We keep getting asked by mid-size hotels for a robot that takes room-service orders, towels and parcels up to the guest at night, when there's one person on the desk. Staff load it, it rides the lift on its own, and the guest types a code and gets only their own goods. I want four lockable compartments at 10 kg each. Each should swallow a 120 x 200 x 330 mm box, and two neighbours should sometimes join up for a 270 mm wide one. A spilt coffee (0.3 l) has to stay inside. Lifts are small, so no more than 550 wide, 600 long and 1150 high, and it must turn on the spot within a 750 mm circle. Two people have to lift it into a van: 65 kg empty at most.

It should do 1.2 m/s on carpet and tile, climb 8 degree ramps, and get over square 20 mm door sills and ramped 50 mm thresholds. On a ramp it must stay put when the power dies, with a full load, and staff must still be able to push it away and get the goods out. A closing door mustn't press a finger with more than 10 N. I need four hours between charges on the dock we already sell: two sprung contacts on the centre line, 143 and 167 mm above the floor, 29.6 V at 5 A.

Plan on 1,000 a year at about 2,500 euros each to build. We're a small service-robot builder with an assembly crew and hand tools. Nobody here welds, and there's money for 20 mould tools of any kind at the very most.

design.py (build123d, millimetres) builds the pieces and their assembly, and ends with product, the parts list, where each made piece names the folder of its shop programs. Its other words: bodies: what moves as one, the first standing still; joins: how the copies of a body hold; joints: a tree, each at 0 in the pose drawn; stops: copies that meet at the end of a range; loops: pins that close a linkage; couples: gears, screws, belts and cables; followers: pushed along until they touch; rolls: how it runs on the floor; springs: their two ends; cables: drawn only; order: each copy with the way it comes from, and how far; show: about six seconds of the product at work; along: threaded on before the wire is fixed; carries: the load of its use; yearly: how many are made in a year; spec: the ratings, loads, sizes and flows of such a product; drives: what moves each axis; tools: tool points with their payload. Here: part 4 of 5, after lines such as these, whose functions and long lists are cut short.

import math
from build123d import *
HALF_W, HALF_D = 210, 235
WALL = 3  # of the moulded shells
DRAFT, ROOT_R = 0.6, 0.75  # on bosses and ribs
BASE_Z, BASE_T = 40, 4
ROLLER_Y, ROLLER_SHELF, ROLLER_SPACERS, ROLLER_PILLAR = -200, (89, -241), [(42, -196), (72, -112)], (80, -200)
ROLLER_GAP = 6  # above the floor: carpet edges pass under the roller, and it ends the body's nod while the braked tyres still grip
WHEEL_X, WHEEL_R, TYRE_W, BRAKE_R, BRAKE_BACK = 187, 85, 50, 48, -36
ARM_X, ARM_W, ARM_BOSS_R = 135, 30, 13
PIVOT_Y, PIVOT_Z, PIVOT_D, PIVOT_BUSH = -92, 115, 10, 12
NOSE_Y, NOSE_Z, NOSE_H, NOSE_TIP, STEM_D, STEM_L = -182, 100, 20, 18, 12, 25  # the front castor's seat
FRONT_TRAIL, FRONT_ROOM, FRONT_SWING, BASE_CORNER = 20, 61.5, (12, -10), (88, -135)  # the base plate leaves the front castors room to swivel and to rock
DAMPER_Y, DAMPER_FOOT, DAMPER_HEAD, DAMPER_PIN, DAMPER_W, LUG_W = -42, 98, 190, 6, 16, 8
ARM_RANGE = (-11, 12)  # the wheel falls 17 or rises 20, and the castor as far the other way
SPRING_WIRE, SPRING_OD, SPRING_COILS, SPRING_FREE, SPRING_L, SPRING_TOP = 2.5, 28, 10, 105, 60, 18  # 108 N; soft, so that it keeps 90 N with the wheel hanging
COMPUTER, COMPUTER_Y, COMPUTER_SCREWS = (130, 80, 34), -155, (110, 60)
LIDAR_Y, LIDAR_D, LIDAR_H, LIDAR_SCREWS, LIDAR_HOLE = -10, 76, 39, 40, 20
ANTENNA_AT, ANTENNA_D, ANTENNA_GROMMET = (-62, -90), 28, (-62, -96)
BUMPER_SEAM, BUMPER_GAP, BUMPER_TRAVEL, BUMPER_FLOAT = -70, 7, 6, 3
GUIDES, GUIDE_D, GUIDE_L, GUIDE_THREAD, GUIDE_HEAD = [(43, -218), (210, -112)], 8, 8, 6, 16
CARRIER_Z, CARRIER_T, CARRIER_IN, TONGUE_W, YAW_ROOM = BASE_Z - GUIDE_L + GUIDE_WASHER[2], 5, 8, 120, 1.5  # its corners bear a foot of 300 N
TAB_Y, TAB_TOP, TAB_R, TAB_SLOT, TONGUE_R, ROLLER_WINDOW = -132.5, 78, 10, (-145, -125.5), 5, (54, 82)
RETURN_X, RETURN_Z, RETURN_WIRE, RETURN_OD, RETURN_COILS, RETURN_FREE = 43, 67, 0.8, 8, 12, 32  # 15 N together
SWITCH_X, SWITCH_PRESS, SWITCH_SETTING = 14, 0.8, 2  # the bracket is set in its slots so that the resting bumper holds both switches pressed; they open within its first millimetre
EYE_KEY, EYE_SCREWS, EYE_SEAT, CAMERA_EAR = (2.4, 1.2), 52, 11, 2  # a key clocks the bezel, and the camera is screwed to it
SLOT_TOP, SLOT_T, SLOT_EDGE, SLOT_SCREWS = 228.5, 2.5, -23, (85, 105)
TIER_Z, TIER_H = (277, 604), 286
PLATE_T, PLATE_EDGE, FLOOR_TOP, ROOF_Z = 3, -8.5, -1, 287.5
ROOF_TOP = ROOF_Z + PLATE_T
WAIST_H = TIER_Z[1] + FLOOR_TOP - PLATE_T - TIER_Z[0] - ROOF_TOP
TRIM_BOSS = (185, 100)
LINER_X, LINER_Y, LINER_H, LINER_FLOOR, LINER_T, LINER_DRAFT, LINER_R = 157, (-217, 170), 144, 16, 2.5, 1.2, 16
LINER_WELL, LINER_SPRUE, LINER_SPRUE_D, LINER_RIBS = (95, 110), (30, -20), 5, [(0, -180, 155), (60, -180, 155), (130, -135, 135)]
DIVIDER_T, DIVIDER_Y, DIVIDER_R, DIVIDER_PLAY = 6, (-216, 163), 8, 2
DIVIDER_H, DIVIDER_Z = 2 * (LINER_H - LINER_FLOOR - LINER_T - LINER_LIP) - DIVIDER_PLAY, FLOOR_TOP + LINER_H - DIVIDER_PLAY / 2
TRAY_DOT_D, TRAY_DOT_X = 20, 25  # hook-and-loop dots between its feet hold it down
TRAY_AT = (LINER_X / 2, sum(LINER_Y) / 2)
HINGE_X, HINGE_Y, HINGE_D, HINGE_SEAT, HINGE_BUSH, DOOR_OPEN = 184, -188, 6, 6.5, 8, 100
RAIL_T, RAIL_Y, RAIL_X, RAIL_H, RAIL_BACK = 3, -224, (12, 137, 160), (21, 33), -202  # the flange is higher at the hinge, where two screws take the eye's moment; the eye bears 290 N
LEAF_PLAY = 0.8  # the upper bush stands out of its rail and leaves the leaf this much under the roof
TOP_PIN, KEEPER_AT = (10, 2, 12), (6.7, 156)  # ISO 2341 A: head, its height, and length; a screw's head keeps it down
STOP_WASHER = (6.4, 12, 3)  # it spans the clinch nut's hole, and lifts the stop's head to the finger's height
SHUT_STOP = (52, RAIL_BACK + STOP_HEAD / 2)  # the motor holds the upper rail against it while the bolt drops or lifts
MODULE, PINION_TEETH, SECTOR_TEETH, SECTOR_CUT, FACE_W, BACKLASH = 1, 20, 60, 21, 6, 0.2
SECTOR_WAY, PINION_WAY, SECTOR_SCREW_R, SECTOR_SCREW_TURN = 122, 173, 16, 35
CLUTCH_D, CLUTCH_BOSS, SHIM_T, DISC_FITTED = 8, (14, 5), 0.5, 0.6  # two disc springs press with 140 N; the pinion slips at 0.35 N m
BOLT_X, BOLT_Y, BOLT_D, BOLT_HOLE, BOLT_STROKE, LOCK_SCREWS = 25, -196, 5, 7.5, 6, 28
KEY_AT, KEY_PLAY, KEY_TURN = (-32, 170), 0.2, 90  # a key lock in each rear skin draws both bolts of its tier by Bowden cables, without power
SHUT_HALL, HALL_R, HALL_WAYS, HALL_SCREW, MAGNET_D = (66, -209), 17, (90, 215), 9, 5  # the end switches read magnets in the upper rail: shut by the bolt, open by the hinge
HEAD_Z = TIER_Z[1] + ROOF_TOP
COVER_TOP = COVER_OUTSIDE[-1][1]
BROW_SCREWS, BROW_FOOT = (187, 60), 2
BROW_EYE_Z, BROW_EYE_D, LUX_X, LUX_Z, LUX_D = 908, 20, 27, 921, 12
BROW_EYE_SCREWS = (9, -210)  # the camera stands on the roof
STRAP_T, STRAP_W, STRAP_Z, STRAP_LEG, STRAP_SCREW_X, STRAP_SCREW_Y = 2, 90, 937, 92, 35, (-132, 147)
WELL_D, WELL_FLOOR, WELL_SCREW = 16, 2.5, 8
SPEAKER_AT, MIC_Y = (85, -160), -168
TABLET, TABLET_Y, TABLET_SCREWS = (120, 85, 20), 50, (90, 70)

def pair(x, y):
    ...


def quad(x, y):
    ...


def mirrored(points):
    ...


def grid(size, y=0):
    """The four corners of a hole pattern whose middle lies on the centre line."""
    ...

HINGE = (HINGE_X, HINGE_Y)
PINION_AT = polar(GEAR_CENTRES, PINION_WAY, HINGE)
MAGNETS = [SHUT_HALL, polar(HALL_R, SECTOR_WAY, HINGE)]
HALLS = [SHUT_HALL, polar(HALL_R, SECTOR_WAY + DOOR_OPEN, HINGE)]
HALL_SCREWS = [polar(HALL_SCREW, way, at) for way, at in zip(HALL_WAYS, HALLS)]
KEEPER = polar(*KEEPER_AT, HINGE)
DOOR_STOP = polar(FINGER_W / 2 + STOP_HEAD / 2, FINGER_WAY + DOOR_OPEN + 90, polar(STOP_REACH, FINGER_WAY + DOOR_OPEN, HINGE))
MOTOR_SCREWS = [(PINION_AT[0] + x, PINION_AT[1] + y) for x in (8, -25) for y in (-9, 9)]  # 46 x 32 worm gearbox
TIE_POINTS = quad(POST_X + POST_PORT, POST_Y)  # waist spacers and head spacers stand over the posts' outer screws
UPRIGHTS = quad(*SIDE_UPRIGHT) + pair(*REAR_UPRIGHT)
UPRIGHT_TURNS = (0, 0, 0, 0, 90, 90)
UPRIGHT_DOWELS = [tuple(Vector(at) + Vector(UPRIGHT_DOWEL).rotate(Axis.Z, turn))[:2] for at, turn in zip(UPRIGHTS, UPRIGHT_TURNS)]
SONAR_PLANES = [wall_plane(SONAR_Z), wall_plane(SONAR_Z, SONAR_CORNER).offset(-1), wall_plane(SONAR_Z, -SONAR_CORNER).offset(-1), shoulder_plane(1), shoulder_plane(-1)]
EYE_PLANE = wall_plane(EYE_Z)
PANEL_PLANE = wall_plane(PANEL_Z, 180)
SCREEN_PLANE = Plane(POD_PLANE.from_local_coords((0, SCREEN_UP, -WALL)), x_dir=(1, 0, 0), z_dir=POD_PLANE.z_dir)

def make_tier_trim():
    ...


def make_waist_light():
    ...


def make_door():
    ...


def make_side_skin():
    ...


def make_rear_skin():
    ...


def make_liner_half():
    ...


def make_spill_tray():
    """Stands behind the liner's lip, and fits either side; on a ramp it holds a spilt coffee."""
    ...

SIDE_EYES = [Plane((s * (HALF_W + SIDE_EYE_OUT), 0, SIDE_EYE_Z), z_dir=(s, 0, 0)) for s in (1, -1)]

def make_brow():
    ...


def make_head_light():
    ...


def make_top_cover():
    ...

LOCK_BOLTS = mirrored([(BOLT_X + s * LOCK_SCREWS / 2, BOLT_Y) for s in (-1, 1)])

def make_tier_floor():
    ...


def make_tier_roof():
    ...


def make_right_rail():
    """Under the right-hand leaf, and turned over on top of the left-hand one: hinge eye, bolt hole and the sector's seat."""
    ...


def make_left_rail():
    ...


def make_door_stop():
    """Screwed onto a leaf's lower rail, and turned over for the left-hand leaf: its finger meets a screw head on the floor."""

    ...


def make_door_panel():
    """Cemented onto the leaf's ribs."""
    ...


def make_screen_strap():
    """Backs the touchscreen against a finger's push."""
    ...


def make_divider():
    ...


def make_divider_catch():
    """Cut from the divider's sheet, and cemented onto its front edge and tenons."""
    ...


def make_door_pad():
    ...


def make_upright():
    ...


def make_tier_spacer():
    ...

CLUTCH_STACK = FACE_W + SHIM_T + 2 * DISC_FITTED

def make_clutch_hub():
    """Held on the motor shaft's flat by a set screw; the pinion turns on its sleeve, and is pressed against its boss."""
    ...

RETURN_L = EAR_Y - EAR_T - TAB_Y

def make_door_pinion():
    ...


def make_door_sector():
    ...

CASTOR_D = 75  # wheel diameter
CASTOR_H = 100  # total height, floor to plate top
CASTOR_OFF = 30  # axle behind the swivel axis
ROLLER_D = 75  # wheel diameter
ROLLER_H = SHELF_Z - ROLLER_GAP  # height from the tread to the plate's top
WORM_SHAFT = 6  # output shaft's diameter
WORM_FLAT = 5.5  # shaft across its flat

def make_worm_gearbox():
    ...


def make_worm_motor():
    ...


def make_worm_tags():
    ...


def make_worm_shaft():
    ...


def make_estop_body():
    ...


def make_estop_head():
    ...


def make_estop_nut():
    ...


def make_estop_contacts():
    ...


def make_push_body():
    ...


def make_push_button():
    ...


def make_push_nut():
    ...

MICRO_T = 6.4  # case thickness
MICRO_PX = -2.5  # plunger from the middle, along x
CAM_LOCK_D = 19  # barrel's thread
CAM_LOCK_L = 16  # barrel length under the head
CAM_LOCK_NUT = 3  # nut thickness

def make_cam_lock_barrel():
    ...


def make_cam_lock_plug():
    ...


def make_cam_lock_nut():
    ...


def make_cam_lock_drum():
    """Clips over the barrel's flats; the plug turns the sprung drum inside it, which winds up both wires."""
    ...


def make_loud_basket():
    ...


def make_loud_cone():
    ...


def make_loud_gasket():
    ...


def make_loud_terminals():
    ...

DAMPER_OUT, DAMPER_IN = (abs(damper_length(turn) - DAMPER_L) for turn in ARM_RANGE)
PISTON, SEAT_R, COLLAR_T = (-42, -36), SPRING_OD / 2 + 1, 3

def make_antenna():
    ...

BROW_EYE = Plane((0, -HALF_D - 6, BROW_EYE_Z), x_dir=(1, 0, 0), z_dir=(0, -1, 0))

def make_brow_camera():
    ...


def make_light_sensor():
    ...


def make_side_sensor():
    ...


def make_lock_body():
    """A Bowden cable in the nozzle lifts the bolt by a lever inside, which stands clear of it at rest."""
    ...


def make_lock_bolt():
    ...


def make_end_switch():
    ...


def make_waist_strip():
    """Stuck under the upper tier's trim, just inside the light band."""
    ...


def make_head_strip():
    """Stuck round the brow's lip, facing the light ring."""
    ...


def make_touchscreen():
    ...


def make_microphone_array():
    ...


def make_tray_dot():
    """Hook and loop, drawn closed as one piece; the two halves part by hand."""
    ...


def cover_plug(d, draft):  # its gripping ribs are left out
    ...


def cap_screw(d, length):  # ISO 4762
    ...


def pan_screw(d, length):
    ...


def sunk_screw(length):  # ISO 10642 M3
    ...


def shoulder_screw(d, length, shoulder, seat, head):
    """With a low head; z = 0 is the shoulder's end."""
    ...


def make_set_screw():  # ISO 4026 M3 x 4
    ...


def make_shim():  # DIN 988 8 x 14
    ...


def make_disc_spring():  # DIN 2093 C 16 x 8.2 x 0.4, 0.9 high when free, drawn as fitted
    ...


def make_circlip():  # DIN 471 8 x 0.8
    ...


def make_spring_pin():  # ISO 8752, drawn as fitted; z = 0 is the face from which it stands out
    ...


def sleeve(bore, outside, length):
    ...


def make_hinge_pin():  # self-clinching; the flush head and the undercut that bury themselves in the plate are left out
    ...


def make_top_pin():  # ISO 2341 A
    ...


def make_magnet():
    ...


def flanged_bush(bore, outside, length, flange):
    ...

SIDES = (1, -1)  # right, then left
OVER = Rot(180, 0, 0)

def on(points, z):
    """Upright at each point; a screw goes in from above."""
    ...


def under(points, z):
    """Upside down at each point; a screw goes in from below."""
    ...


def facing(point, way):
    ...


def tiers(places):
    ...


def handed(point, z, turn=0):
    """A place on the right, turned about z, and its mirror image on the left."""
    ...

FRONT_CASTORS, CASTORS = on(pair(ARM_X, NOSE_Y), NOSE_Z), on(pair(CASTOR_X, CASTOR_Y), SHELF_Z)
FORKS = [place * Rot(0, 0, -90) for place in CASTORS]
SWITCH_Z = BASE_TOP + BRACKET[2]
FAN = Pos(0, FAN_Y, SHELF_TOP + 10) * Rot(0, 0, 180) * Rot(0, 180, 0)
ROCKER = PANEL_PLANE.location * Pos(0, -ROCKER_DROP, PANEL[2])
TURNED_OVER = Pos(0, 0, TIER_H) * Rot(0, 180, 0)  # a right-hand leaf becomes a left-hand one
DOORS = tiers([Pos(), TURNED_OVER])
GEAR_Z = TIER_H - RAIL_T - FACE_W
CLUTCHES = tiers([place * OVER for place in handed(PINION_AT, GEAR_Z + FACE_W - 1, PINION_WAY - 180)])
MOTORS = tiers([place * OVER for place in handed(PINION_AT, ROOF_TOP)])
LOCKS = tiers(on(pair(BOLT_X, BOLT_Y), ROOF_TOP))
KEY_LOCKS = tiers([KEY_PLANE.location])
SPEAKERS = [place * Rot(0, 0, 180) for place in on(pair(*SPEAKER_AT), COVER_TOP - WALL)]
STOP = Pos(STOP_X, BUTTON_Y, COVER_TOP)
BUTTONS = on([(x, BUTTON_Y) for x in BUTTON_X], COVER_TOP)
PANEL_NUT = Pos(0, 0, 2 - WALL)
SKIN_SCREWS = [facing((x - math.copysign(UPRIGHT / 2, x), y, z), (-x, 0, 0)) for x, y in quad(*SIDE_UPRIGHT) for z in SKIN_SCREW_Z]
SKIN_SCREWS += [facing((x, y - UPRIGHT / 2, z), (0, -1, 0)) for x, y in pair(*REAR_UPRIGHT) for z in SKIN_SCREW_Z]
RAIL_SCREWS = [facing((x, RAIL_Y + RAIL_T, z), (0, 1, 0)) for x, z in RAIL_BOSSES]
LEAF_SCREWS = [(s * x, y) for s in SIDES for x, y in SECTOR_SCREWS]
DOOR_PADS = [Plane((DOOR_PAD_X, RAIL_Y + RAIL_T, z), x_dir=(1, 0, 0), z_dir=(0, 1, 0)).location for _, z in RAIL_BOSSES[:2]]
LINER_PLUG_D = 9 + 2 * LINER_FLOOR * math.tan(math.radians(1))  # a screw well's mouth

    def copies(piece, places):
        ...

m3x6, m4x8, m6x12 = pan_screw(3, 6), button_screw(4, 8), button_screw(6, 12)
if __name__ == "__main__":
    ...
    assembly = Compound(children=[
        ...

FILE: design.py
        Pos(*ANTENNA_AT, SLOT_TOP) * make_antenna(),  # Antenna-1
        *copies(make_tier_floor(), tiers([Pos()])),  # Tier floor
        *copies(make_tier_trim(), tiers([Pos()])),  # Tier trim
        *copies(pan_screw(2.9, 13), tiers(on(quad(*TRIM_BOSS), FLOOR_TOP))),  # Trim screw
        *copies(make_upright(), tiers([place * Rot(0, 0, turn) for place, turn in zip(on(UPRIGHTS, FLOOR_TOP), UPRIGHT_TURNS)])),  # Upright
        *copies(make_spring_pin(), tiers(under(UPRIGHT_DOWELS, FLOOR_TOP) + on(UPRIGHT_DOWELS, ROOF_Z))),  # Upright pin
        *copies(m6x12, tiers(under(UPRIGHTS, FLOOR_TOP - PLATE_T) + on(UPRIGHTS, ROOF_TOP))),  # Upright screw
        *copies(make_side_skin(), tiers([Pos(), Rot(0, 0, 180)])),  # Side skin
        *copies(make_rear_skin(), tiers([Pos()])),  # Rear skin
        *copies(pan_screw(3.5, 32), tiers(SKIN_SCREWS)),  # Skin screw
        *copies(make_cam_lock_barrel(), KEY_LOCKS),  # Key lock
        *copies(make_cam_lock_plug(), KEY_LOCKS),  # Key lock plug
        *copies(make_cam_lock_nut(), KEY_LOCKS),  # Key lock nut
        *copies(make_cam_lock_drum(), KEY_LOCKS),  # Key lock drum
        *copies(make_liner_half(), tiers([Pos(0, 0, FLOOR_TOP), Pos(0, 0, FLOOR_TOP + 2 * LINER_H) * Rot(0, 180, 0)])),  # Liner half
        *copies(m4x8, tiers(on(quad(*LINER_WELL), FLOOR_TOP + LINER_T))),  # Liner screw
        *copies(cover_plug(LINER_PLUG_D, 1), tiers(on(quad(*LINER_WELL), FLOOR_TOP + LINER_FLOOR + LINER_T))),  # Liner plug
        *copies(make_spill_tray(), tiers(on(pair(*TRAY_AT), FLOOR_TOP + LINER_FLOOR + LINER_T))),  # Spill tray
        *copies(make_tray_dot(), tiers(on([(s * TRAY_AT[0] + way * TRAY_DOT_X, TRAY_AT[1]) for s in SIDES for way in SIDES], FLOOR_TOP + LINER_FLOOR + LINER_T))),  # Tray dot
        *copies(make_divider(), tiers([Pos()])),  # Divider
        *copies(make_divider_catch(), tiers([Pos(0, DIVIDER_Y[0], DIVIDER_Z) * Rot(90, 0, 0)])),  # Divider catch
        *copies(make_tier_roof(), tiers([Pos()])),  # Tier roof
        *copies(make_tier_spacer(), tiers(on(TIE_POINTS, ROOF_TOP))),  # Tier spacer
        *copies(m6x12, tiers(under(TIE_POINTS, ROOF_Z)) + on(TIE_POINTS, TIER_Z[1] + FLOOR_TOP)),  # Spacer screw
        *copies(make_hinge_pin(), tiers(on(pair(*HINGE), FLOOR_TOP - PLATE_T))),  # Hinge pin
        *copies(make_top_pin(), tiers(on(pair(*HINGE), ROOF_TOP))),  # Top pin
        *copies(pan_screw(3, 5), tiers(on(pair(*KEEPER), ROOF_TOP + TOP_PIN[1]))),  # Keeper screw
        *copies(make_door(), DOORS),  # Door
        *copies(make_door_panel(), DOORS),  # Door panel
        *copies(make_right_rail(), DOORS),  # Right rail
        *copies(make_left_rail(), [door * TURNED_OVER for door in DOORS]),  # Left rail
        *copies(pan_screw(2.9, 9.5), [door * place for door in DOORS for place in RAIL_SCREWS]),  # Rail screw
        *copies(make_door_pad(), [door * place for door in DOORS for place in DOOR_PADS]),  # Door pad
        *copies(flanged_bush(HINGE_D, HINGE_BUSH, 6, 12), tiers(under(pair(*HINGE), 0))),  # Hinge bush
        *copies(sleeve(HINGE_D + 0.04, HINGE_BUSH, 6), tiers(under(pair(*HINGE), ROOF_Z - LEAF_PLAY))),  # Hinge sleeve
        *copies(make_door_sector(), tiers(handed(HINGE, GEAR_Z, SECTOR_WAY))),  # Door sector
        *copies(m3x6, tiers(under(LEAF_SCREWS, GEAR_Z + FACE_W / 2))),  # Sector screw
        *copies(make_door_stop(), tiers([Pos(0, 0, RAIL_T), Pos(0, 0, 2 * RAIL_T) * Rot(0, 180, 0)])),  # Door stop
        *copies(m3x6, tiers(on(LEAF_SCREWS, 2 * RAIL_T))),  # Door stop screw
        *copies(sleeve(*STOP_WASHER), tiers(on(pair(*DOOR_STOP), FLOOR_TOP))),  # Stop washer
        *copies(cap_screw(6, 10), tiers(on(pair(*DOOR_STOP), FLOOR_TOP + STOP_WASHER[2]))),  # Floor stop
        *copies(cap_screw(6, 8), tiers(under(pair(*SHUT_STOP), ROOF_Z))),  # Roof stop
        *copies(make_magnet(), tiers(on([(s * x, y) for s in SIDES for x, y in MAGNETS], TIER_H - RAIL_T))),  # Door magnet
        *copies(make_worm_gearbox(), MOTORS),  # Door gearbox
        *copies(make_worm_motor(), MOTORS),  # Door motor
        *copies(make_worm_tags(), MOTORS),  # Door motor tags
        *copies(make_worm_shaft(), tiers([place * OVER for place in handed(PINION_AT, ROOF_TOP, PINION_WAY - 180)])),  # Door motor shaft
        *copies(make_clutch_hub(), CLUTCHES),  # Clutch hub
        *copies(make_set_screw(), [hub * facing((WORM_FLAT - WORM_SHAFT / 2 + 4, 0, -CLUTCH_BOSS[1] / 2), (1, 0, 0)) for hub in CLUTCHES]),  # Set screw

        *copies(make_door_pinion(), [hub * Pos(0, 0, FACE_W) * OVER for hub in CLUTCHES]),  # Door pinion
        *copies(make_shim(), [hub * Pos(0, 0, FACE_W) for hub in CLUTCHES]),  # Clutch shim
        *copies(make_disc_spring(), [hub * Pos(0, 0, CLUTCH_STACK - DISC_FITTED) * way for hub in CLUTCHES for way in (OVER, Rot())]),  # Clutch spring
        *copies(make_circlip(), [hub * Pos(0, 0, CLUTCH_STACK) for hub in CLUTCHES]),  # Clutch circlip
        *copies(sunk_screw(6), tiers(under(mirrored(MOTOR_SCREWS), ROOF_Z))),  # Door motor screw
        *copies(make_lock_body(), LOCKS),  # Lock solenoid
        *copies(make_lock_bolt(), LOCKS),  # Lock bolt
        *copies(pan_screw(3, 5), tiers(on(LOCK_BOLTS, ROOF_TOP + 2))),  # Lock screw
        *copies(make_end_switch(), tiers([place for at, way in zip(HALLS, HALL_WAYS) for place in handed(at, ROOF_TOP, way)])),  # End switch
        *copies(m3x6, tiers(on(mirrored(HALL_SCREWS), ROOF_TOP + 3))),  # End switch screw
        Pos(0, 0, TIER_Z[0]) * make_waist_light(),  # Waist light-1
        Pos(0, 0, TIER_Z[0]) * make_waist_strip(),  # Waist LED strip-1
        Pos() * make_brow(),  # Brow-1
        *copies(m4x8, on(quad(*BROW_SCREWS), HEAD_Z + BROW_FOOT)),  # Brow screw
        BROW_EYE.location * make_brow_camera(),  # Brow camera-1
        *copies(pan_screw(3, 5), on(pair(*BROW_EYE_SCREWS), HEAD_Z + CAMERA_EAR)),  # Brow camera screw
        facing((LUX_X, -HALF_D - 6, LUX_Z), (0, -1, 0)) * make_light_sensor(),  # Light sensor-1
        *copies(make_side_sensor(), [plane.location for plane in SIDE_EYES]),  # Side sensor
        Pos() * make_head_light(),  # Head light-1
        Pos() * make_head_strip(),  # Head LED strip-1
        Pos() * make_top_cover(),  # Top cover-1
        *copies(shoulder_screw(6, 10, WELL_SCREW, WELL_FLOOR, 13), on(TIE_POINTS, HEAD_Z + WAIST_H)),  # Cover screw
        *copies(cover_plug(WELL_D, DRAFT), on(TIE_POINTS, COVER_TOP)),  # Well plug
        SCREEN_PLANE.location * make_touchscreen(),  # Touchscreen-1
        Pos() * make_screen_strap(),  # Screen strap-1
        *copies(pan_screw(2.9, 9.5), under([p for y in STRAP_SCREW_Y for p in pair(STRAP_SCREW_X, y)], STRAP_Z - STRAP_T)),  # Strap screw
        *copies(make_loud_basket(), SPEAKERS),  # Speaker basket
        *copies(make_loud_cone(), SPEAKERS),  # Speaker cone
        *copies(make_loud_gasket(), SPEAKERS),  # Speaker gasket
        *copies(make_loud_terminals(), SPEAKERS),  # Speaker terminals
        Pos(0, MIC_Y, COVER_TOP - WALL) * make_microphone_array(),  # Microphone array-1
        STOP * make_estop_body(),  # Stop button-1
        STOP * make_estop_head(),  # Stop button head-1
        STOP * PANEL_NUT * make_estop_nut(),  # Stop button nut-1
        STOP * make_estop_contacts(),  # Stop button contacts-1
        *copies(make_push_body(), BUTTONS),  # Push button
        *copies(make_push_button(), BUTTONS),  # Push button cap
        *copies(make_push_nut(), [place * PANEL_NUT for place in BUTTONS]),  # Push button nut
    ])


# ---------------------------------------------------------------- the product


def n(name, first=1, last=None):
    """The copies name-first to name-last."""
    return [f"{name}-{k}" for k in range(first, (last or first) + 1)]


def nth(name, k, size=1):
    """The k-th run of size copies."""
    return n(name, (k - 1) * size + 1, k * size)


def each(k, *names):
    return [f"{name}-{k}" for name in names]


def made(name, material, finish, **more):
    return {name: {"folder": name.lower().replace(" ", "_"), "material": material, "finish": finish, **more}}


def unit(sold_as, *parts):
    """The parts (name, material, finish, grams, and more) of one bought unit."""
    return {name: {"bought": sold_as, "material": material, "finish": finish, "grams": grams, **(more[0] if more else {})} for name, material, finish, grams, *more in parts}


def standard(size, *names):
    return {name: {"bought": size} for name in names}


def thread(male, d, pitch, z0, z1, places=((0, 0),)):
    return {"threads": [{"male": male, "d": d, "pitch": pitch, "from": [x, y, z0], "to": [x, y, z1]} for x, y in places]}


BLUE, DARK, BLACK, LIT = "#8494c4 paint", "#2c2c2e plastic", "black paint", "#c4fbff plastic"
STEEL, STRONG, SHEET, LIGHT_SHEET = "mild steel S235", "structural steel S355", "steel DC01", "aluminium 5052-H32"

PIECES = {
    **made("Base plate", STRONG, BLACK), **made("Bumper carrier", STRONG, BLACK), **made("Switch bracket", LIGHT_SHEET, "aluminium"), **made("Spring bracket", SHEET, "zinc steel"), **made("Battery box", SHEET, "zinc steel"),
    **made("Pivot fork", "aluminium 6063-T6", "aluminium"), **made("Right tower", STRONG, "zinc steel"), **made("Left tower", STRONG, "zinc steel"), **made("Axle cap", STRONG, "zinc steel"),
    **made("Battery hatch", SHEET, BLACK), **made("Door stop", STEEL, "zinc steel"), **made("Door panel", "ABS", "#d9dbe0 plastic"),
    **made("Clutch hub", "stainless steel 303", "stainless steel"),
    **made("Castor shelf", STEEL, BLACK), **made("Roller shelf", STEEL, BLACK), **made("Deck", LIGHT_SHEET, "aluminium"), **made("Tier floor", LIGHT_SHEET, BLACK), **made("Tier roof", LIGHT_SHEET, "aluminium"),
    **made("Right rail", STRONG, "zinc steel"), **made("Left rail", STRONG, "zinc steel"), **made("Screen strap", LIGHT_SHEET, "aluminium"), **made("Charge strip", "brass C260", "nickel"),
    **made("Swing arm", "aluminium 6061-T6", "aluminium"), **made("Pivot pin", "steel C45", "zinc steel"), **made("Damper pin", "steel C45", "zinc steel"),
    **made("Pillar", "aluminium 6061-T6", "aluminium"), **made("Column", "aluminium 6061-T6", "aluminium"), **made("Tier spacer", "aluminium 6061-T6", "aluminium"), **made("Shelf spacer", "aluminium 6061-T6", "aluminium"),
    **made("Post", "aluminium 6063-T6", BLACK), **made("Upright", "aluminium 6063-T6", "aluminium"),
    **made("Suspension spring", "spring steel", "blackened steel"), **made("Return spring", "stainless spring steel 301", "stainless steel"),
    **made("Front bumper", "rubber EPDM", "#343434 rubber"), **made("Rear bumper", "rubber EPDM", "#343434 rubber"), **made("Door pad", "foam", "black foam"), **made("Battery pad", "foam", "black foam"),
    **made("Chassis shell", "ABS", BLUE), **made("Door", "ABS", BLUE), **made("Side skin", "ABS", BLUE), **made("Rear skin", "ABS", BLUE),
    **made("Slot cover", "ABS", DARK), **made("Tier trim", "ABS", DARK), **made("Brow", "ABS", "#1c1c1e plastic"), **made("Top cover", "ABS", "white plastic"),
    **made("Waist light", "PC", LIT), **made("Head light", "PC", LIT), **made("Camera bezel", "ABS", "#9aa0a6 paint"), **made("Charge panel", "ABS V0", "black plastic"),
    **made("Liner half", "ABS", "#d9dbe0 plastic"), **made("Spill tray", "ABS", "#d9dbe0 plastic"), **made("Divider", "ABS", "#d9dbe0 plastic"), **made("Divider catch", "ABS", "#d9dbe0 plastic"),
    **made("Door sector", "acetal (POM)", "white plastic"), **made("Door pinion", "PA6", "black plastic"),
    **made("Power board", "FR4", "green"), **made("Motion board", "FR4", "green"), **made("Door board", "FR4", "green"),
    **unit("brushless hub motor 6.5 inch, 24 V 200 W, 8 N m rated, 20 N m peak, with Hall sensors, 4096 count encoder and spring-applied holding brake 8 N m, 24 V 10 W",
           ("Hub stator", "steel", "steel", 1150), ("Hub winding", "copper", "copper", 380), ("Hub bearing", "steel", "steel", 39), ("Hub drum", "aluminium with a steel back iron", "aluminium", 720),
           ("Hub magnets", "neodymium", "nickel", 180), ("Hub cover", "aluminium with a steel brake face", "aluminium", 230), ("Hub brake", "steel", "zinc steel", 420), ("Hub brake plate", "steel with a friction lining", "steel", 115), ("Tyre", "rubber", "black rubber", 480)),
    **unit("oil shock absorber 92 mm between clevis pins, stroke 20, threaded body, with spring seat", ("Damper body", "aluminium", "black paint", 55, thread(True, 22, 1, -12, -30)), ("Damper rod", "steel", "steel", 45)),
    **unit("spring preload collar M22 x 1", ("Preload collar", "aluminium", "aluminium", 4, thread(False, 22, 1, -SPRING_TOP, COLLAR_T - SPRING_TOP))),
    **unit("swivel castor, top plate 77 x 67, 75 x 25 polyurethane, 75 kg", ("Castor plate", "zinc steel", "zinc steel", 153), ("Castor fork", "zinc steel", "blackened steel", 194), ("Castor wheel", "polyurethane", "black rubber", 87)),
    **unit("swivel castor, stem M12 x 25, 75 x 25 polyurethane, trail 20, 75 kg", ("Front castor stem", "zinc steel", "zinc steel", 85, thread(True, STEM_D, 1.75, 0, STEM_L)), ("Front castor fork", "zinc steel", "blackened steel", 190),
           ("Front castor wheel", "polyurethane", "black rubber", 87)),
    **unit(f"fixed castor, polyurethane 75 x 25, plate 77 x 67, {ROLLER_H} high, 75 kg", ("Roller bracket", "zinc steel", "blackened steel", 203), ("Roller wheel", "polyurethane", "black rubber", 112)),
    **unit("worm gear motor 12 V 30 rpm, 0.5 N m, 46 x 32, shaft 6 mm", ("Door gearbox", "zinc alloy", "zinc alloy", 95, thread(False, 3, 0.5, 0, -5, [(x, y) for x in (-25, 8) for y in (-9, 9)])),
           ("Door motor", "nickel steel", "nickel", 52), ("Door motor tags", "brass", "brass", 0.22), ("Door motor shaft", "steel", "steel", 8.6)),
    **unit("solenoid bolt 12 V 4 W, stroke 6, locked by its own spring when off, with a switch that closes when the bolt is fully out, and emergency release by Bowden cable",
           ("Lock solenoid", "steel", "zinc steel", 38), ("Lock bolt", "steel", "nickel", 5)),
    **unit("cam lock 19 x 16, keyed alike, quarter turn with spring return, with a drum that draws two Bowden cables by 8", ("Key lock", "zinc alloy", "chrome", 17.6, thread(True, CAM_LOCK_D, 1, 0, -CAM_LOCK_L)),
           ("Key lock plug", "zinc alloy", "chrome", 14), ("Key lock nut", "zinc steel", "zinc steel", 3.2, thread(False, CAM_LOCK_D, 1, -WALL, -WALL - CAM_LOCK_NUT)), ("Key lock drum", "pa6", "black plastic", 9)),
    **unit("subminiature microswitch 20 x 10 x 6.4, 5 A 250 V, solder", ("Bumper switch", "pbt", "black plastic", 1.3), ("Bumper switch plunger", "pbt", "red plastic", 0.02), ("Bumper switch terminals", "brass", "silver-plated", 0.28)),
    **unit("axial fan 40 x 40 x 10, 12 V, 11 m3/h", ("Fan frame", "pbt, glass-filled", "black plastic", 9.9), ("Fan rotor", "pbt, glass-filled, on a steel ring magnet", "dark grey plastic", 6.8)),
    **unit("round rocker switch, hole 20, on-off, 10 A 250 V", ("Main switch", "pa6", "black plastic", 4.1), ("Main switch rocker", "pc", "black plastic", 1.6)),
    **unit("emergency stop button 16 mm, 30 mm head, twist release, 2 NC, 3 A", ("Stop button", "pa6", "black plastic", 5, thread(True, 16, 1, -9.5, -0.5)), ("Stop button head", "pa6", "red plastic", 6),
           ("Stop button nut", "pa6", "grey plastic", 1.5, thread(False, 16, 1, -5.9, -2)), ("Stop button contacts", "pa6", "grey plastic", 5)),
    **unit("panel push button 16 mm, momentary, flush, 3 A", ("Push button", "stainless steel 304", "stainless steel", 13.7, thread(True, 16, 1, 0, -15)), ("Push button cap", "stainless steel 304", "stainless steel", 2.3),
           ("Push button nut", "nickel brass", "nickel", 2.4, thread(False, 16, 1, -2, -5))),
    **unit("small loudspeaker 40 x 5.5, 8 ohm, 1 W", ("Speaker basket", "zinc steel", "zinc steel", 10.3), ("Speaker cone", "paper or polyester film", "black", 0.32, {"flexible": True}),
           ("Speaker gasket", "grey board", "grey", 0.18), ("Speaker terminals", "epoxy board with solder pads", "green", 0.074)),
    **unit("lithium iron phosphate battery 25.6 V 25 Ah, 640 Wh, with protection board, thermistor and charge gauge on CAN", ("Battery", "cells in a plastic case", "#2a62b8 plastic", 5800)),
    **unit("two-axis hub motor servo driver 24 V, 15 A rated and 30 A peak an axis, CAN, with enable input, bus current limit and two high-side 24 V brake outputs", ("Motor driver", "aluminium", "black paint", 430)),
    **unit("navigation computer 12 V 15 W, six cores, with 4G, Wi-Fi and inertial unit", ("Navigation computer", "aluminium", "black paint", 450, thread(False, 3, 0.5, 0, 6, grid(COMPUTER_SCREWS)))),
    **unit("Android screen computer 12 V 8 W, with audio amplifier", ("Screen computer", "aluminium", "aluminium", 230, thread(False, 3, 0.5, 0, 6, grid(TABLET_SCREWS)))),
    **unit("single-line lidar 905 nm, 25 m, 5 V 2 W", ("Lidar", "PC", "black plastic", 190, thread(False, 3, 0.5, 0, 6, grid((LIDAR_SCREWS, LIDAR_SCREWS))))),
    **unit("touchscreen 10.1 inch, 1280 x 800, 5 V 3 W, with bonding tape", ("Touchscreen", "glass", "#303234 glass", 390)),
    **unit("ultrasonic ranging module 40 kHz 5 V, two heads in rubber sleeves", ("Sonar", "rubber", "#55565c plastic", 14)),
    **unit("time-of-flight camera module, USB 5 V 2 W", ("Depth camera", "ABS", "black plastic", 35)),
    **unit("camera module, USB 5 V 1 W", ("Brow camera", "ABS", "#08080a plastic", 14)),
    **unit("infrared and ambient light sensor 5 V", ("Light sensor", "PC", "#26343c plastic", 3)),
    **unit("infrared proximity sensor 5 V, 10 mm barrel", ("Side sensor", "PC", "#08080a plastic", 2)),
    **unit("time-of-flight drop sensor 5 V", ("Drop sensor", "ABS", "black plastic", 4)),
    **unit("Hall end switch 5 V, screw mounted", ("End switch", "PA6", "black plastic", 1.5)),
    **unit("4G and Wi-Fi puck antenna, self-adhesive", ("Antenna", "ABS", "black plastic", 15)),
    **unit("four-microphone array, USB 5 V, with adhesive gasket", ("Microphone array", "FR4", "green", 12)),
    **unit("addressable RGB zigzag LED strip, 6 mm wide, 12 V 6 W, self-adhesive, 1.5 m", ("Waist LED strip", "silicone", "white plastic", 22)),
    **unit("addressable RGB zigzag LED strip, 6 mm wide, 12 V 6 W, self-adhesive, 1.7 m", ("Head LED strip", "silicone", "white plastic", 18)),
    **unit("push-in cover plug 16 mm", ("Well plug", "LDPE", "white plastic", 0.6)),
    **unit("push-in cover plug 9.5 mm", ("Liner plug", "LDPE", "#d9dbe0 plastic", 0.3)),
    **unit("self-adhesive hook-and-loop dot 20 mm, 3 mm thick when closed", ("Tray dot", "pa66", "white plastic", 0.5)),
    **unit("nylon snap-in grommet for a 30 mm hole, bore 25, 3 mm panel", ("Grommet", "PA6", "black plastic", 1.6)),
    **unit("shielded in-line circular connector M16, 16 poles, 3 A, keyed", ("Trunk socket", "zinc alloy", "nickel", 32), ("Trunk plug", "zinc alloy", "nickel", 34)),
    **unit("self-adhesive cable clip 19 mm, nylon", ("Trunk clip", "pa66", "black plastic", 1.8, {"flexible": True})),
    **unit("flanged plain bush 10 x 12 x 10, flange 18, plastic", ("Pivot bush", "filled pa6 with solid lubricant", "dark grey plastic", 0.7)),
    **unit("flanged plain bush 6 x 8 x 6, flange 12, plastic", ("Hinge bush", "filled pa6 with solid lubricant", "dark grey plastic", 0.28)),
    **unit("plain sleeve bush 6 x 8 x 6, plastic", ("Hinge sleeve", "filled pa6 with solid lubricant", "dark grey plastic", 0.19)),
    **unit("clevis pin ISO 2341 A 6 x 12, without hole", ("Top pin", "steel", "zinc steel", 3.8)),
    **unit("slotted spring pin ISO 8752 3 x 10, heavy duty, 6.32 kN", ("Upright pin", "spring steel", "oiled spring steel", 0.326, {"flexible": True})),
    **unit("slotted spring pin ISO 8752 3 x 10, heavy duty", ("Fork pin", "spring steel", "oiled spring steel", 0.326, {"flexible": True})),
    **unit("large nylon washer DIN 9021 M8, 8.4 x 24 x 2", ("Guide washer", "pa66", "white plastic", 0.9)),
    **unit("self-clinching nut M8", ("Shelf nut", "steel", "zinc steel", 3.5, thread(False, 8, 1.25, -0.9, 5.5))),
    **unit("disc spring DIN 2093 C, 16 x 8.2 x 0.4, 154 N", ("Clutch spring", "spring steel 51CrV4", "blackened steel", 0.47, {"flexible": True})),
    **unit("shaft circlip DIN 471 8 x 0.8, groove 7.6 x 0.9", ("Clutch circlip", "spring steel", "blackened steel", 0.235, {"flexible": True})),
    **unit("thick washer M6, 6.4 x 12 x 3, hardened steel", ("Stop washer", "hardened steel", "zinc steel", 1.9)),
    **unit("shim ring 8 x 14 x 0.5, steel, DIN 988", ("Clutch shim", "steel strip, cold rolled", "steel", 0.407)),
    **unit("self-adhesive cable clip 5.6 mm, nylon", ("Cable clip", "pa66", "black plastic", 0.4)),
    **unit("flanged heat-set insert M4, brass", ("Panel insert", "brass", "brass", 0.9, thread(False, 4, 0.7, 2, 0.2 - WALL))),
    **unit("self-clinching pilot pin 6 x 10, hardened steel", ("Hinge pin", "hardened steel", "zinc steel", 2.3)),
    **unit("low-head shoulder screw 8 x 8, M6", ("Guide screw", "stainless steel 304", "stainless steel", 8.6, thread(True, GUIDE_THREAD, 1, 0, -BASE_T))),
    **unit("low-head shoulder screw 8 x 2.5, M6", ("Cover screw", "stainless steel 304", "stainless steel", 6, thread(True, 6, 1, 0, -10))),
    # Every screw that goes into metal carries a threadlocking patch. The roof stops bear on the rim of a clinch nut's hole, and are tightened to 2 N m only. The cap screws are tightened to 4 N m.
    **standard("ISO7380 M4x6", "Bracket screw"), **standard("ISO7380 M4x8", "Hatch screw", "Shell screw", "Slot cover screw", "Liner screw", "Brow screw", "Panel screw", "Setting screw"),
    **standard("ISO7380 M6x12", "Fork screw", "Tower screw", "Post screw", "Upright screw", "Spacer screw", "Shelf screw"), **standard("ISO7380 M8x16", "Deck screw", "Foot screw"),
    **standard("CLINCH M6", "Clinch nut"), **standard("CLINCH M4", "Plate nut"), **standard("CLINCH M3", "Driver nut"), **standard("STUD M4x30", "Spring stud"), **standard("STANDOFF M3x10", "Standoff"),
    **standard("ISO7045 M2x10", "Switch screw"), **standard("ISO7045 M3x5", "Lock screw", "Keeper screw", "Brow camera screw"), **standard("ISO7045 M3x8", "Unit screw", "Driver screw"), **standard("ISO7045 M3x14", "Fan screw"),
    **standard("ISO7045 M3x6", "Drop sensor screw", "Board screw", "End switch screw", "Sector screw", "Door stop screw"),
    **standard("ISO4762 M5x20", "Cap screw"), **standard("ISO4762 M6x10", "Floor stop"), **standard("ISO4762 M6x8", "Roof stop"), **standard("ISO4017 M8x16", "Castor bolt"),
    **standard("ISO10642 M3x16", "Strip screw"), **standard("ISO10642 M3x6", "Door motor screw"), **standard("ISO4032 M3", "Strip nut"), **standard("ISO4026 M3x4", "Set screw"), **standard("MAGNET 5x3", "Door magnet"),
    **standard("TAPPING 2.9x9.5", "Rail screw", "Strap screw", "Camera screw"), **standard("TAPPING 2.9x13", "Trim screw"), **standard("TAPPING 3.5x32", "Skin screw"),
    **standard("DIN6799 8", "Pivot clip"), **standard("DIN6799 5", "Damper clip"),
}

BODIES = {"frame": ["Base plate-1"], "bumper": ["Bumper carrier-1", "Front bumper-1"], "roller": ["Roller wheel-1"], "fan": ["Fan rotor-1"], "stop button": ["Stop button head-1"], "main switch": ["Main switch rocker-1"]}
JOINTS, JOINS, STOPS, LOOPS, SPRINGS, COUPLES, FOLLOWERS, DRIVES = [], [], [], [], [], [], [], []
X, Y, Z = [1, 0, 0], [0, 1, 0], [0, 0, 1]


def joint(name, kind, base, at, axis, **more):
    JOINTS.append({"name": name, "type": kind, "on": base, "moves": name, "at": list(at), "axis": list(axis), **more})


def join(how, copies, to):
    JOINS.extend([copy, to, how] for copy in copies)


joint("bumper", "slide", "frame", (0, TAB_Y, CARRIER_Z), Y, range=[0, BUMPER_TRAVEL])
STOPS += [{"joint": "bumper", "at": at, "between": ["Bumper carrier-1", "Guide screw-3"]} for at in (0, BUMPER_TRAVEL)]
joint("roller", "hinge", "frame", (0, ROLLER_Y, ROLLER_GAP + ROLLER_D / 2), X)
joint("fan", "hinge", "frame", FAN.position, Z)
joint("stop button", "slide", "frame", STOP.position, (0, 0, -1), range=[0, 4])
joint("main switch", "hinge", "frame", ROCKER.position, -PANEL_PLANE.x_dir, range=[0, 20], holds_by=["Main switch rocker-1", "Main switch-1"])
for k, (name, place) in enumerate(zip(("power button", "release button"), BUTTONS), 1):
    BODIES[name] = [f"Push button cap-{k}"]
    joint(name, "slide", "frame", place.position, (0, 0, -1), range=[0, 2.5])

for k, (side, s) in enumerate(zip(("right", "left"), SIDES), 1):
    arm, wheel, damper, rod, plunger = (f"{side} {part}" for part in ("arm", "wheel", "damper", "damper rod", "bumper switch"))
    x = s * ARM_X
    BODIES[arm] = [*each(k, "Swing arm", "Axle cap", "Hub stator", "Hub winding", "Hub brake", "Hub brake plate", "Front castor stem", "Damper pin", "Damper clip"), *nth("Pivot bush", k, 2), *nth("Cap screw", k, 4), *nth("Hub bearing", k, 2)]
    BODIES[wheel] = each(k, "Hub drum", "Hub magnets", "Hub cover", "Tyre")
    BODIES[damper], BODIES[rod], BODIES[plunger] = each(k, "Damper body", "Suspension spring") + nth("Preload collar", k, 2), each(k, "Damper rod"), each(k, "Bumper switch plunger")
    joint(arm, "hinge", "frame", (x, PIVOT_Y, PIVOT_Z), X, range=list(ARM_RANGE))
    joint(wheel, "hinge", arm, (s * WHEEL_X, 0, WHEEL_R), X)
    joint(damper, "hinge", "frame", (x, DAMPER_Y, DAMPER_HEAD), X)
    joint(rod, "slide", damper, (x, DAMPER_Y, DAMPER_FOOT), Z, range=[-DAMPER_OUT, DAMPER_IN])
    joint(plunger, "slide", "frame", (s * SWITCH_X + MICRO_PX, TAB_Y - CARRIER_T, SWITCH_Z + MICRO_T / 2), Y, range=[0, SWITCH_PRESS])
    LOOPS.append({"between": [rod, arm], "at": [x, DAMPER_Y, DAMPER_FOOT], "axis": X})
    STOPS += [{"joint": arm, "at": at, "between": each(k, "Damper rod", "Damper body")} for at in ARM_RANGE]
    SPRINGS.append({"copy": f"Suspension spring-{k}", "from": [damper, [x, DAMPER_Y, DAMPER_HEAD - SPRING_TOP]], "to": [rod, [x, DAMPER_Y, DAMPER_HEAD - SPRING_TOP - SPRING_L]]})
    SPRINGS.append({"copy": f"Return spring-{k}", "from": ["frame", [s * RETURN_X, TAB_Y + RETURN_L, RETURN_Z]], "to": ["bumper", [s * RETURN_X, TAB_Y, RETURN_Z]]})
    FOLLOWERS.append({"joint": plunger, "between": [f"Bumper switch plunger-{k}", "Bumper carrier-1"], "toward": 1})
    DRIVES.append({"joint": wheel, "by": each(k, "Hub stator", "Hub drum"), "rated": 8, "peak": 20, "speed": 810, "brake": True})  # 1.2 m/s
    join("press", nth("Pivot bush", k, 2), f"Swing arm-{k}")
    join("press", nth("Fork pin", k, 2), f"Pivot fork-{k}")
    join("press", [f"Clinch nut-{j}" for j in range(k, 9, 2)], f"{side.capitalize()} tower-1")
    for end, base, name, fork, trail in (("front", arm, "Front castor", FRONT_CASTORS[k - 1], FRONT_TRAIL), ("rear", "frame", "Castor", FORKS[k - 1], CASTOR_OFF)):
        swivel, castor = f"{end} {side} swivel", f"{end} {side} castor"
        BODIES[swivel], BODIES[castor] = each(k, f"{name} fork"), each(k, f"{name} wheel")
        joint(swivel, "hinge", base, fork.position, Z)
        joint(castor, "hinge", swivel, (fork * Pos(-trail, 0, CASTOR_D / 2 - CASTOR_H)).position, Plane(fork).y_dir)

LEAVES = [(f"{tier} {side}", z, s) for tier, z in zip(("lower", "upper"), TIER_Z) for side, s in zip(("right", "left"), SIDES)]
for k, (leaf, z, s) in enumerate(LEAVES, 1):
    door, pinion, bolt = f"{leaf} door", f"{leaf} pinion", f"{leaf} bolt"
    rails = each(k, "Right rail", "Left rail")
    top_rail, foot_rail = rails[s > 0], rails[s < 0]
    BODIES[door] = [*each(k, "Door", "Door panel", "Door sector", "Door stop", "Hinge bush", "Hinge sleeve"), *rails, *nth("Rail screw", k, 6),
                    *[copy for name in ("Door pad", "Door magnet", "Sector screw", "Door stop screw") for copy in nth(name, k, 2)]]
    BODIES[pinion] = each(k, "Door motor shaft", "Door pinion", "Clutch hub", "Set screw", "Clutch shim", "Clutch circlip") + nth("Clutch spring", k, 2)
    BODIES[bolt] = each(k, "Lock bolt")
    joint(bolt, "slide", "frame", (s * BOLT_X, BOLT_Y, z + ROOF_TOP), Z, range=[0, BOLT_STROKE])
    joint(door, "hinge", "frame", (s * HINGE_X, HINGE_Y, z), (0, 0, s), range=[0, DOOR_OPEN], after={bolt: BOLT_STROKE})
    joint(pinion, "hinge", "frame", (s * PINION_AT[0], PINION_AT[1], z + GEAR_Z), (0, 0, s))
    STOPS += [{"joint": door, "at": 0, "between": [top_rail, f"Roof stop-{k}"]}, {"joint": door, "at": DOOR_OPEN, "between": each(k, "Door stop", "Floor stop")}]
    STOPS += [{"joint": bolt, "at": at, "between": each(k, "Lock bolt", "Lock solenoid")} for at in (0, BOLT_STROKE)]
    COUPLES.append({"follows": pinion, "drive": door, "ratio": -SECTOR_TEETH / PINION_TEETH, "between": each(k, "Door pinion", "Door sector")})
    DRIVES.append({"joint": door, "by": each(k, "Door gearbox", "Door motor shaft"), "rated": 1, "peak": 1.05, "speed": 48})  # the clutch slips there: 6 N at the leaf's edge
    DRIVES.append({"joint": bolt, "by": each(k, "Lock solenoid", "Lock bolt"), "rated": 3, "peak": 5, "speed": 120})
    join("snap", each(k, "Clutch circlip"), f"Clutch hub-{k}")
    join("glue", each(k, "Door panel"), f"Door-{k}")  # solvent cement
    join("glue", nth("Door magnet", k, 2), top_rail)
    join("press", each(k, "Hinge sleeve"), top_rail)
    join("press", each(k, "Hinge bush"), foot_rail)
    for rail, pad in zip(rails, nth("Door pad", k, 2)):
        join("glue", [pad], rail)

for k, tier in enumerate(("lower", "upper"), 1):
    BODIES[f"{tier} divider"] = each(k, "Divider", "Divider catch")
    opened = {f"{tier} {side} {part}": value for side in ("right", "left") for part, value in (("bolt", BOLT_STROKE), ("door", DOOR_OPEN))}
    joint(f"{tier} divider", "slide", "frame", (0, 0, TIER_Z[k - 1] + LINER_H), (0, -1, 0), range=[0, DIVIDER_Y[1] - LINER_Y[0]], comes_out=True, after=opened)
    BODIES[f"{tier} key"] = each(k, "Key lock plug")
    joint(f"{tier} key", "hinge", "frame", KEY_LOCKS[k - 1].position, Y, range=[0, KEY_TURN])
    join("glue", n("Liner half", 2 * k), f"Liner half-{2 * k - 1}")  # solvent cement
    join("glue", each(k, "Divider catch"), f"Divider-{k}")  # solvent cement
    join("press", nth("Liner plug", k, 4), f"Liner half-{2 * k - 1}")
    join("glue", nth("Tray dot", k, 4), f"Liner half-{2 * k - 1}")
    for tray in (2 * k - 1, 2 * k):  # pulled off its dots and lifted over the liner's lip, a tray comes out forward
        join("glue", nth("Tray dot", tray, 2), f"Spill tray-{tray}")
    join("press", nth("Hinge pin", k, 2) + nth("Clinch nut", 2 * k + 3, 2) + nth("Plate nut", k + 2, 4), f"Tier floor-{k}")
    join("press", nth("Clinch nut", 2 * k + 4, 2) + nth("Standoff", k + 2, 4), f"Tier roof-{k}")
    for upright, *pins in zip(nth("Upright", k, 6), nth("Upright pin", 2 * k - 1, 6), nth("Upright pin", 2 * k, 6)):
        join("press", pins, upright)
    join("snap", n("Grommet", 2 * k), f"Tier floor-{k}")
    join("snap", n("Grommet", 2 * k + 1), f"Tier roof-{k}")
    join("glue", each(k, "Trunk clip"), f"Rear skin-{k}")
    join("clamp", each(k, "Trunk clip"), f"Trunk socket-{k}")
    join("glue", each(k, "Speaker gasket"), "Top cover-1")

join("glue", ["Front bumper-1"], "Bumper carrier-1")
join("glue", ["Rear bumper-1"], "Base plate-1")
join("glue", ["Battery pad-1"], "Battery box-1")
join("glue", n("Cable clip", 1, 2), "Deck-1")
join("glue", ["Battery pad-2"], "Battery hatch-1")
join("press", n("Spring stud", 1, 2), "Spring bracket-1")
join("press", n("Plate nut", 1, 8) + n("Standoff", 1, 4) + n("Driver nut", 1, 4), "Deck-1")
join("press", n("Plate nut", 17, 20), "Tier roof-2")
join("press", n("Standoff", 5, 8) + n("Shelf nut", 1, 4), "Castor shelf-1")
join("press", n("Shelf nut", 5, 8), "Roller shelf-1")
join("snap", n("Sonar", 1, 5), "Chassis shell-1")
join("press", n("Panel insert", 1, 4), "Chassis shell-1")  # melted into the wall with a hot tip
join("glue", ["Camera bezel-1"], "Chassis shell-1")
join("snap", ["Grommet-1", "Grommet-6"], "Deck-1")
join("snap", ["Main switch-1"], "Charge panel-1")
join("glue", ["Antenna-1"], "Slot cover-1")
join("glue", ["Waist LED strip-1"], "Tier trim-2")
join("glue", ["Head LED strip-1", "Light sensor-1", *n("Side sensor", 1, 2)], "Brow-1")
join("glue", ["Touchscreen-1", "Microphone array-1"], "Top cover-1")
join("press", n("Well plug", 1, 4), "Top cover-1")

ABOVE, BELOW, FRONT, BEHIND = (0, 0, 1), (0, 0, -1), (0, -1, 0), (0, 1, 0)


def put(copies, way=ABOVE, travel=40):
    return {"put": list(copies), "from": [round(v, 4) for v in way], "travel": travel}


def built(name, steps, way=ABOVE, travel=200):
    """A group that is built aside and then put in."""
    return [{"group": name, "steps": steps}, put([f"@{name}"], way, travel)]


def first(*copies):
    return {"put": list(copies)}


def drive_module(k, s):
    out, back = (s, 0, 0), (-s, 0, 0)
    nuts = lambda run: [f"Clinch nut-{4 * run + j}" for j in (k, k + 2)]
    motor = [*each(k, "Hub stator", "Hub winding", "Hub brake", "Hub brake plate", "Hub drum", "Hub magnets", "Hub cover", "Tyre"), *nth("Hub bearing", k, 2)]
    return [
        *built(f"drive module {k}", [
            first(f"Swing arm-{k}"), put(n("Pivot bush", 2 * k - 1), X, 15), put(n("Pivot bush", 2 * k), (-1, 0, 0), 15),
            *built(f"fork {k}", [first(f"Pivot fork-{k}"), put(nth("Fork pin", k, 2), BELOW, 10)], BELOW, 70), put(each(k, "Pivot pin"), out, 55), put(each(k, "Pivot clip"), ABOVE, 20),
            put(motor, out, 60), put(each(k, "Axle cap"), BELOW, 30), put(nth("Cap screw", k, 4), BELOW, 20), put(each(k, "Front castor stem", "Front castor fork", "Front castor wheel"), BELOW, 30)]),
        put(nth("Fork screw", k, 4), BELOW, 15),
        *built(f"shock absorber {k}", [first(*each(k, "Damper body", "Damper rod")), put(each(k, "Suspension spring"), ABOVE, 90), *[put([collar], ABOVE, 30) for collar in nth("Preload collar", k, 2)]], ABOVE, 30),
        {"put": each(k, "Damper pin"), "path": [[-28 * s, 0, 0], [0, 0, 110]]}, put(each(k, "Damper clip"), FRONT, 12),
        *built(f"tower {k}", [first("Right tower-1" if s > 0 else "Left tower-1"), put(nuts(0), ABOVE, 10), put(nuts(1), BELOW, 10)], ABOVE, 180), put([f"Tower screw-{k}", f"Tower screw-{k + 2}"], BELOW, 15),
        put(each(k + 2, "Damper pin"), back, 24), put(each(k + 2, "Damper clip"), FRONT, 15),
    ]


def shelf(k, steps):
    return [put(nth("Shelf spacer", k, 4)), put(nth("Shelf screw", k + 2, 4), BELOW, 15), *built(f"shelf {k}", steps), put(nth("Shelf screw", k, 4), ABOVE, 15)]

def leaf(k):
    steps = [first(f"Door-{k}"), put(each(k, "Door panel"), BEHIND), put(each(k, "Right rail", "Left rail"), BEHIND, 60), put(nth("Rail screw", k, 6), BEHIND, 15), put(nth("Door pad", k, 2), BEHIND, 10),
             put(each(k, "Hinge bush"), BELOW, 10), put(each(k, "Hinge sleeve"), ABOVE, 10), put(each(k, "Door stop"), ABOVE, 10), put(nth("Door stop screw", k, 2), ABOVE, 10),
             put(each(k, "Door sector"), BELOW, 12), put(nth("Sector screw", k, 2), BELOW, 10), put(nth("Door magnet", k, 2), ABOVE, 5)]
    _, z, s = LEAVES[k - 1]
    ajar = {"at": [s * HINGE_X, HINGE_Y, z], "axis": [0, 0, s], "angle": 3}
    return [{"group": f"leaf {k}", "steps": steps}, {"put": [f"@leaf {k}"], "turn": ajar, "path": [[0, 0, 8], [0, -90, 0]]}]


def slip_clutch(k):
    steps = [first(f"Clutch hub-{k}"), *[put([copy], BELOW, 12) for copy in (*each(k, "Door pinion", "Clutch shim"), *nth("Clutch spring", k, 2), f"Clutch circlip-{k}")]]
    return [*built(f"clutch {k}", steps, BELOW, 15), put(each(k, "Set screw"), Plane(CLUTCHES[k - 1]).x_dir, 8)]


def tier(k):
    """The leaves stand on their lower pins, leaning out of mesh, while the roof lands on its spring pins; then each is pushed upright and takes its top pin, and last its lock."""
    leaves = (2 * k - 1, 2 * k)
    floor = [first(f"Tier floor-{k}"), put(nth("Hinge pin", k, 2) + nth("Clinch nut", 2 * k + 3, 2) + nth("Plate nut", k + 2, 4), BELOW, 12),
             put(nth("Stop washer", k, 2), ABOVE, 10), put(nth("Floor stop", k, 2), ABOVE, 12),
             put(n("Grommet", 2 * k), ABOVE, 10), put(nth("Upright", k, 6)), put(nth("Upright pin", 2 * k - 1, 6), BELOW, 12), put(nth("Upright screw", 2 * k - 1, 6), BELOW, 15), put(nth("Upright pin", 2 * k, 6), ABOVE, 10),
             put(each(k, "Tier trim"), BELOW), put(nth("Trim screw", k, 4), ABOVE, 15)] + [put(["Waist LED strip-1"], BELOW, 10)] * (k == 2)
    roof = [first(f"Tier roof-{k}"), put(nth("Clinch nut", 2 * k + 4, 2), ABOVE, 12), put(nth("Standoff", k + 2, 4) + nth("Roof stop", k, 2) + (n("Plate nut", 17, 20) if k == 2 else []), BELOW, 15),
            put(n("Grommet", 2 * k + 1), ABOVE, 10), put(nth("Tier spacer", k, 4)), put(nth("Spacer screw", k, 4), BELOW, 15),
            *[put(each(d, "Door gearbox", "Door motor", "Door motor tags", "Door motor shaft")) for d in leaves], put(nth("Door motor screw", k, 8), BELOW, 10), *slip_clutch(leaves[0]), *slip_clutch(leaves[1]),
            put(nth("End switch", k, 4)), put(nth("End switch screw", k, 4), ABOVE, 10), put(each(k, "Door board")), put(nth("Board screw", k + 2, 4), ABOVE, 10)]
    roof += [put(["Screen computer-1"]), put(n("Unit screw", 9, 12), BELOW, 10)] * (k == 2)
    screws = nth("Skin screw", k, 12)
    return [
        *built(f"tier frame {k}", floor, ABOVE, 60), put(n("Post screw", 9, 16) if k == 1 else n("Spacer screw", 9, 12), ABOVE, 15),
        put(n("Side skin", 2 * k - 1), X), put(screws[0:2] + screws[4:6], (-1, 0, 0), 35), put(n("Side skin", 2 * k), (-1, 0, 0)), put(screws[2:4] + screws[6:8], X, 35), put(each(k, "Rear skin"), BEHIND, 70), put(screws[8:], FRONT, 35),
        put(each(k, "Key lock", "Key lock plug"), BEHIND, 25), put(each(k, "Key lock nut"), FRONT, 20), put(each(k, "Key lock drum"), FRONT, 15),
        put(each(k, "Trunk clip"), FRONT, 10), put(each(k, "Trunk socket", "Trunk plug"), FRONT, 25),
        put(n("Liner half", 2 * k - 1), ABOVE, 300), put(nth("Liner screw", k, 4), ABOVE, 25), put(nth("Liner plug", k, 4), ABOVE, 10), put(nth("Tray dot", k, 4), ABOVE, 10), put(nth("Spill tray", k, 2), ABOVE, 150), put(n("Liner half", 2 * k), ABOVE, 160),
        *built(f"divider {k}", [first(f"Divider-{k}"), put(each(k, "Divider catch"), FRONT, 15)], FRONT, 400),
        *leaf(leaves[0]), *leaf(leaves[1]), *built(f"roof {k}", roof, ABOVE, 40), put(nth("Upright screw", 2 * k, 6), ABOVE, 15),
        put(nth("Top pin", k, 2), ABOVE, 15), put(nth("Keeper screw", k, 2), ABOVE, 10), *[put(each(d, "Lock solenoid", "Lock bolt")) for d in leaves], put(nth("Lock screw", k, 4), ABOVE, 10),
    ]


# Service: fuses and power board behind the rear panel; battery, driver, motion board, wheels and castors from below; a leaf by its six screws.
# The key opens a tier whose locks have failed: the leaves then pull open against their clutches.
# A liner slides out between the open doors, and lays open the trunk's coupling and the screws by which its tier is lifted off with all above it.
OUT_BACK, IN_BACK = PANEL_PLANE.z_dir, -PANEL_PLANE.z_dir
ORDER = [
    first("Base plate-1"),
    *built("front bumper", [first("Bumper carrier-1"), put(["Front bumper-1"])], BELOW, 50), put(n("Guide washer", 1, 4), BELOW, 10), put(n("Guide screw", 1, 4), BELOW, 12), put(["Rear bumper-1"]),
    {"group": "spring bracket", "steps": [first("Spring bracket-1"), put(n("Spring stud", 1, 2), BEHIND, 35), put(n("Return spring", 1, 2), FRONT, 35)]}, {"put": ["@spring bracket"], "path": [[0, 10, 0], [0, 0, 40]]},
    put(n("Bracket screw", 1, 2), ABOVE, 10),
    *built("bumper switches", [first("Switch bracket-1"), *[put(each(k, "Bumper switch", "Bumper switch plunger", "Bumper switch terminals")) for k in (1, 2)], put(n("Switch screw", 1, 4), ABOVE, 12)], FRONT, 10),
    put(n("Setting screw", 1, 2), ABOVE, 10), put(n("Drop sensor", 1, 2)), put(n("Drop sensor screw", 1, 4), ABOVE, 12),
    *drive_module(1, 1), *drive_module(2, -1), put(n("Column", 1, 4)), put(n("Foot screw", 1, 4), BELOW, 20),
    *shelf(1, [first("Roller shelf-1"), put(n("Shelf nut", 5, 8), ABOVE, 10), put(["Roller bracket-1", "Roller wheel-1"], BELOW), put(n("Castor bolt", 9, 12), BELOW, 17),
               put(["Fan frame-1", "Fan rotor-1"]), put(n("Fan screw", 1, 4), ABOVE, 20), put(n("Pillar", 1, 2), ABOVE, 15), put(n("Foot screw", 5, 6), BELOW, 20)]),
    *shelf(2, [first("Castor shelf-1"), put(n("Standoff", 5, 8), BELOW, 15), put(n("Shelf nut", 1, 4), ABOVE, 10), *[put(each(k, "Castor plate", "Castor fork", "Castor wheel"), BELOW) for k in (1, 2)],
               put(n("Castor bolt", 1, 8), BELOW, 17), put(n("Pillar", 3, 6), ABOVE, 15)]),
    put(["Power board-1"]), put(n("Board screw", 5, 8), ABOVE, 10),
    *built("battery pack", [first("Battery hatch-1"), put(["Battery pad-2"]), put(["Battery-1"]), *built("battery box", [first("Battery box-1"), put(["Battery pad-1"], BELOW, 150)], ABOVE, 160)], BELOW, 160),
    put(n("Hatch screw", 1, 4), BELOW, 10),
    *built("deck", [first("Deck-1"), put(n("Plate nut", 1, 8) + n("Cable clip", 1, 2), BELOW, 10), put(n("Standoff", 1, 4) + n("Driver nut", 1, 4) + ["Grommet-1", "Grommet-6"], ABOVE, 15),
                    put(n("Post", 1, 4)), put(n("Post screw", 1, 8), BELOW, 15), put(["Lidar-1"]), put(n("Unit screw", 1, 4), BELOW, 10),
                    put(["Navigation computer-1"], BELOW), put(n("Unit screw", 5, 8), ABOVE, 10),
                    put(["Motion board-1", "Motor driver-1"], BELOW), put(n("Board screw", 1, 4) + n("Driver screw", 1, 4), BELOW, 10)], ABOVE, 60),
    put(n("Deck screw", 1, 10), ABOVE, 20), put(n("Tower screw", 5, 8), ABOVE, 12),
    *built("shell", [first("Chassis shell-1"), *[put(n("Sonar", k), -plane.z_dir, 5.5) for k, plane in enumerate(SONAR_PLANES, 1)], put(["Camera bezel-1"], -EYE_PLANE.z_dir, 15), put(["Depth camera-1"], -EYE_PLANE.z_dir, 15),
                     put(n("Camera screw", 1, 2), -EYE_PLANE.z_dir, 12), put(n("Panel insert", 1, 4), IN_BACK, 10)], ABOVE, 240),
    *built("service panel", [first("Charge panel-1"), put(n("Charge strip", 1, 2), OUT_BACK), put(n("Strip screw", 1, 4), OUT_BACK, 20), *[put(nth("Strip nut", k, 4), IN_BACK, 12) for k in (1, 2)],
                             put(["Main switch-1", "Main switch rocker-1"], OUT_BACK)], OUT_BACK, 40), put(n("Panel screw", 1, 4), OUT_BACK, 10),
    put(n("Shell screw", 1, 4), ABOVE, 10), put(["Slot cover-1"], ABOVE, 70), put(n("Slot cover screw", 1, 4), ABOVE, 20), put(["Antenna-1"]),
    *tier(1), put(["Waist light-1"]), *tier(2),
    *built("brow", [first("Brow-1"), put(["Brow camera-1", "Light sensor-1"], BEHIND, 25), *[put(n("Side sensor", k), -plane.z_dir, 20) for k, plane in enumerate(SIDE_EYES, 1)],
                    put(["Head LED strip-1"], ABOVE, 10)], ABOVE, 50), put(n("Brow screw", 1, 4) + n("Brow camera screw", 1, 2), ABOVE, 10),
    put(["Head light-1"], ABOVE, 30),
    *built("head cover", [first("Top cover-1"), put(["Touchscreen-1"], BELOW, 90), put(["Screen strap-1"], BELOW, 90), put(n("Strap screw", 1, 4), BELOW, 10), put(["Microphone array-1"], BELOW),
                          *[put(each(k, "Speaker basket", "Speaker cone", "Speaker gasket", "Speaker terminals"), BELOW) for k in (1, 2)],
                          put(["Stop button-1", "Stop button head-1"], ABOVE, 15), put(["Stop button nut-1"], BELOW, 15), put(["Stop button contacts-1"], BELOW, 15),
                          *[put(each(k, "Push button", "Push button cap")) for k in (1, 2)], put(n("Push button nut", 1, 2), BELOW, 35)], ABOVE, 50),
    put(n("Cover screw", 1, 4), ABOVE, 40), put(n("Well plug", 1, 4), ABOVE, 10),
]

# Rails
#   25.6 V, battery through a 30 A fuse: the drive relay and its precharge relay, and through a 5 A fuse and the main switch three 12 V 3 A converters
#   25.6 V, limited to 25 A by the driver, behind the drive relay: the wheel driver, and from it phases, Hall sensors and encoder of each hub motor, in one lead
#   25.6 V, 0.9 A, through a 2 A fuse ahead of the main switch and the relays: the release button. Each brake coil has its own lead to the power board, where diodes feed it from that button or from the driver's brake output
#   29.6 V, 5 A, from the dock through a 10 A fuse and blocking diodes: the strips are never live from the battery, and a flat battery charges with everything off
#   12 V A, 2 A: navigation computer (5 V by USB to lidar and depth camera), relay coils, motion board (fan; 5 V to sonars and drop sensors)
#   12 V B, 1.2 A: screen computer (screen, speakers, microphones, brow camera, light sensor, side sensors, power button)
#   12 V C, 2.5 A: door boards (a DRV8871 bridge for each door motor, a MOSFET and a bolt input for each lock, light strips; 5 V to the end switches)
# One break contact of the stop button feeds both relay coils and the driver's enable input, the other the door motors and locks.
# Without power the brakes hold with 8 N m a wheel; 95 kg on 8 degrees ask 5.5. Ramps are taken at 0.5 m/s at most, and sills at 0.3 to 0.5.
# The release button lifts the brakes for pushing as long as it is held, also with the stop pressed, the main switch off or the computers hung.
# The converters shut off below 23 V, so a robot that has run flat keeps half an hour's charge for the release button.
# The motion board reads the dock's voltage, and the driver's: it closes the drive relay only once that is precharged, and doesn't start if it stays up with the relay open.
# A door counts as locked only when its shut switch and its bolt switch agree.
# Lidar, depth camera and sonars slow the robot before people, stairs and ramps; bumper and drop sensors are the last resort at creeping speed. The lidar finds the dock.
# The bumper switches are inputs of the motion board. CAN joins it to the battery's gauge, the wheel driver and the door boards; Ethernet joins the two computers.
CABLES = []
BEND = 3.4  # a cable's bend radius, in diameters


def stations(d, path, bend=BEND):
    """The ends of a path and of the arcs that round its corners, each with its direction."""
    points = [Vector(p) for p in path]
    ways = [(b - a).normalized() for a, b in zip(points, points[1:])]
    marks = [(points[0], ways[0])]
    for corner, before, after in zip(points[1:], ways, ways[1:]):
        lead = bend * d * math.tan(math.radians(before.get_angle(after)) / 2)
        marks += [(corner - before * lead, before), (corner + after * lead, after)]
    return [([round(v, 2) for v in at], [round(v, 3) for v in way]) for at, way in marks + [(points[-1], ways[-1])]]


def cable(d, colour, *path, then=(), bend=BEND):
    CABLES.append({"d": d, "finish": f"{colour} rubber", "through": [["frame", *mark] for mark in stations(d, path, bend)] + list(then)})
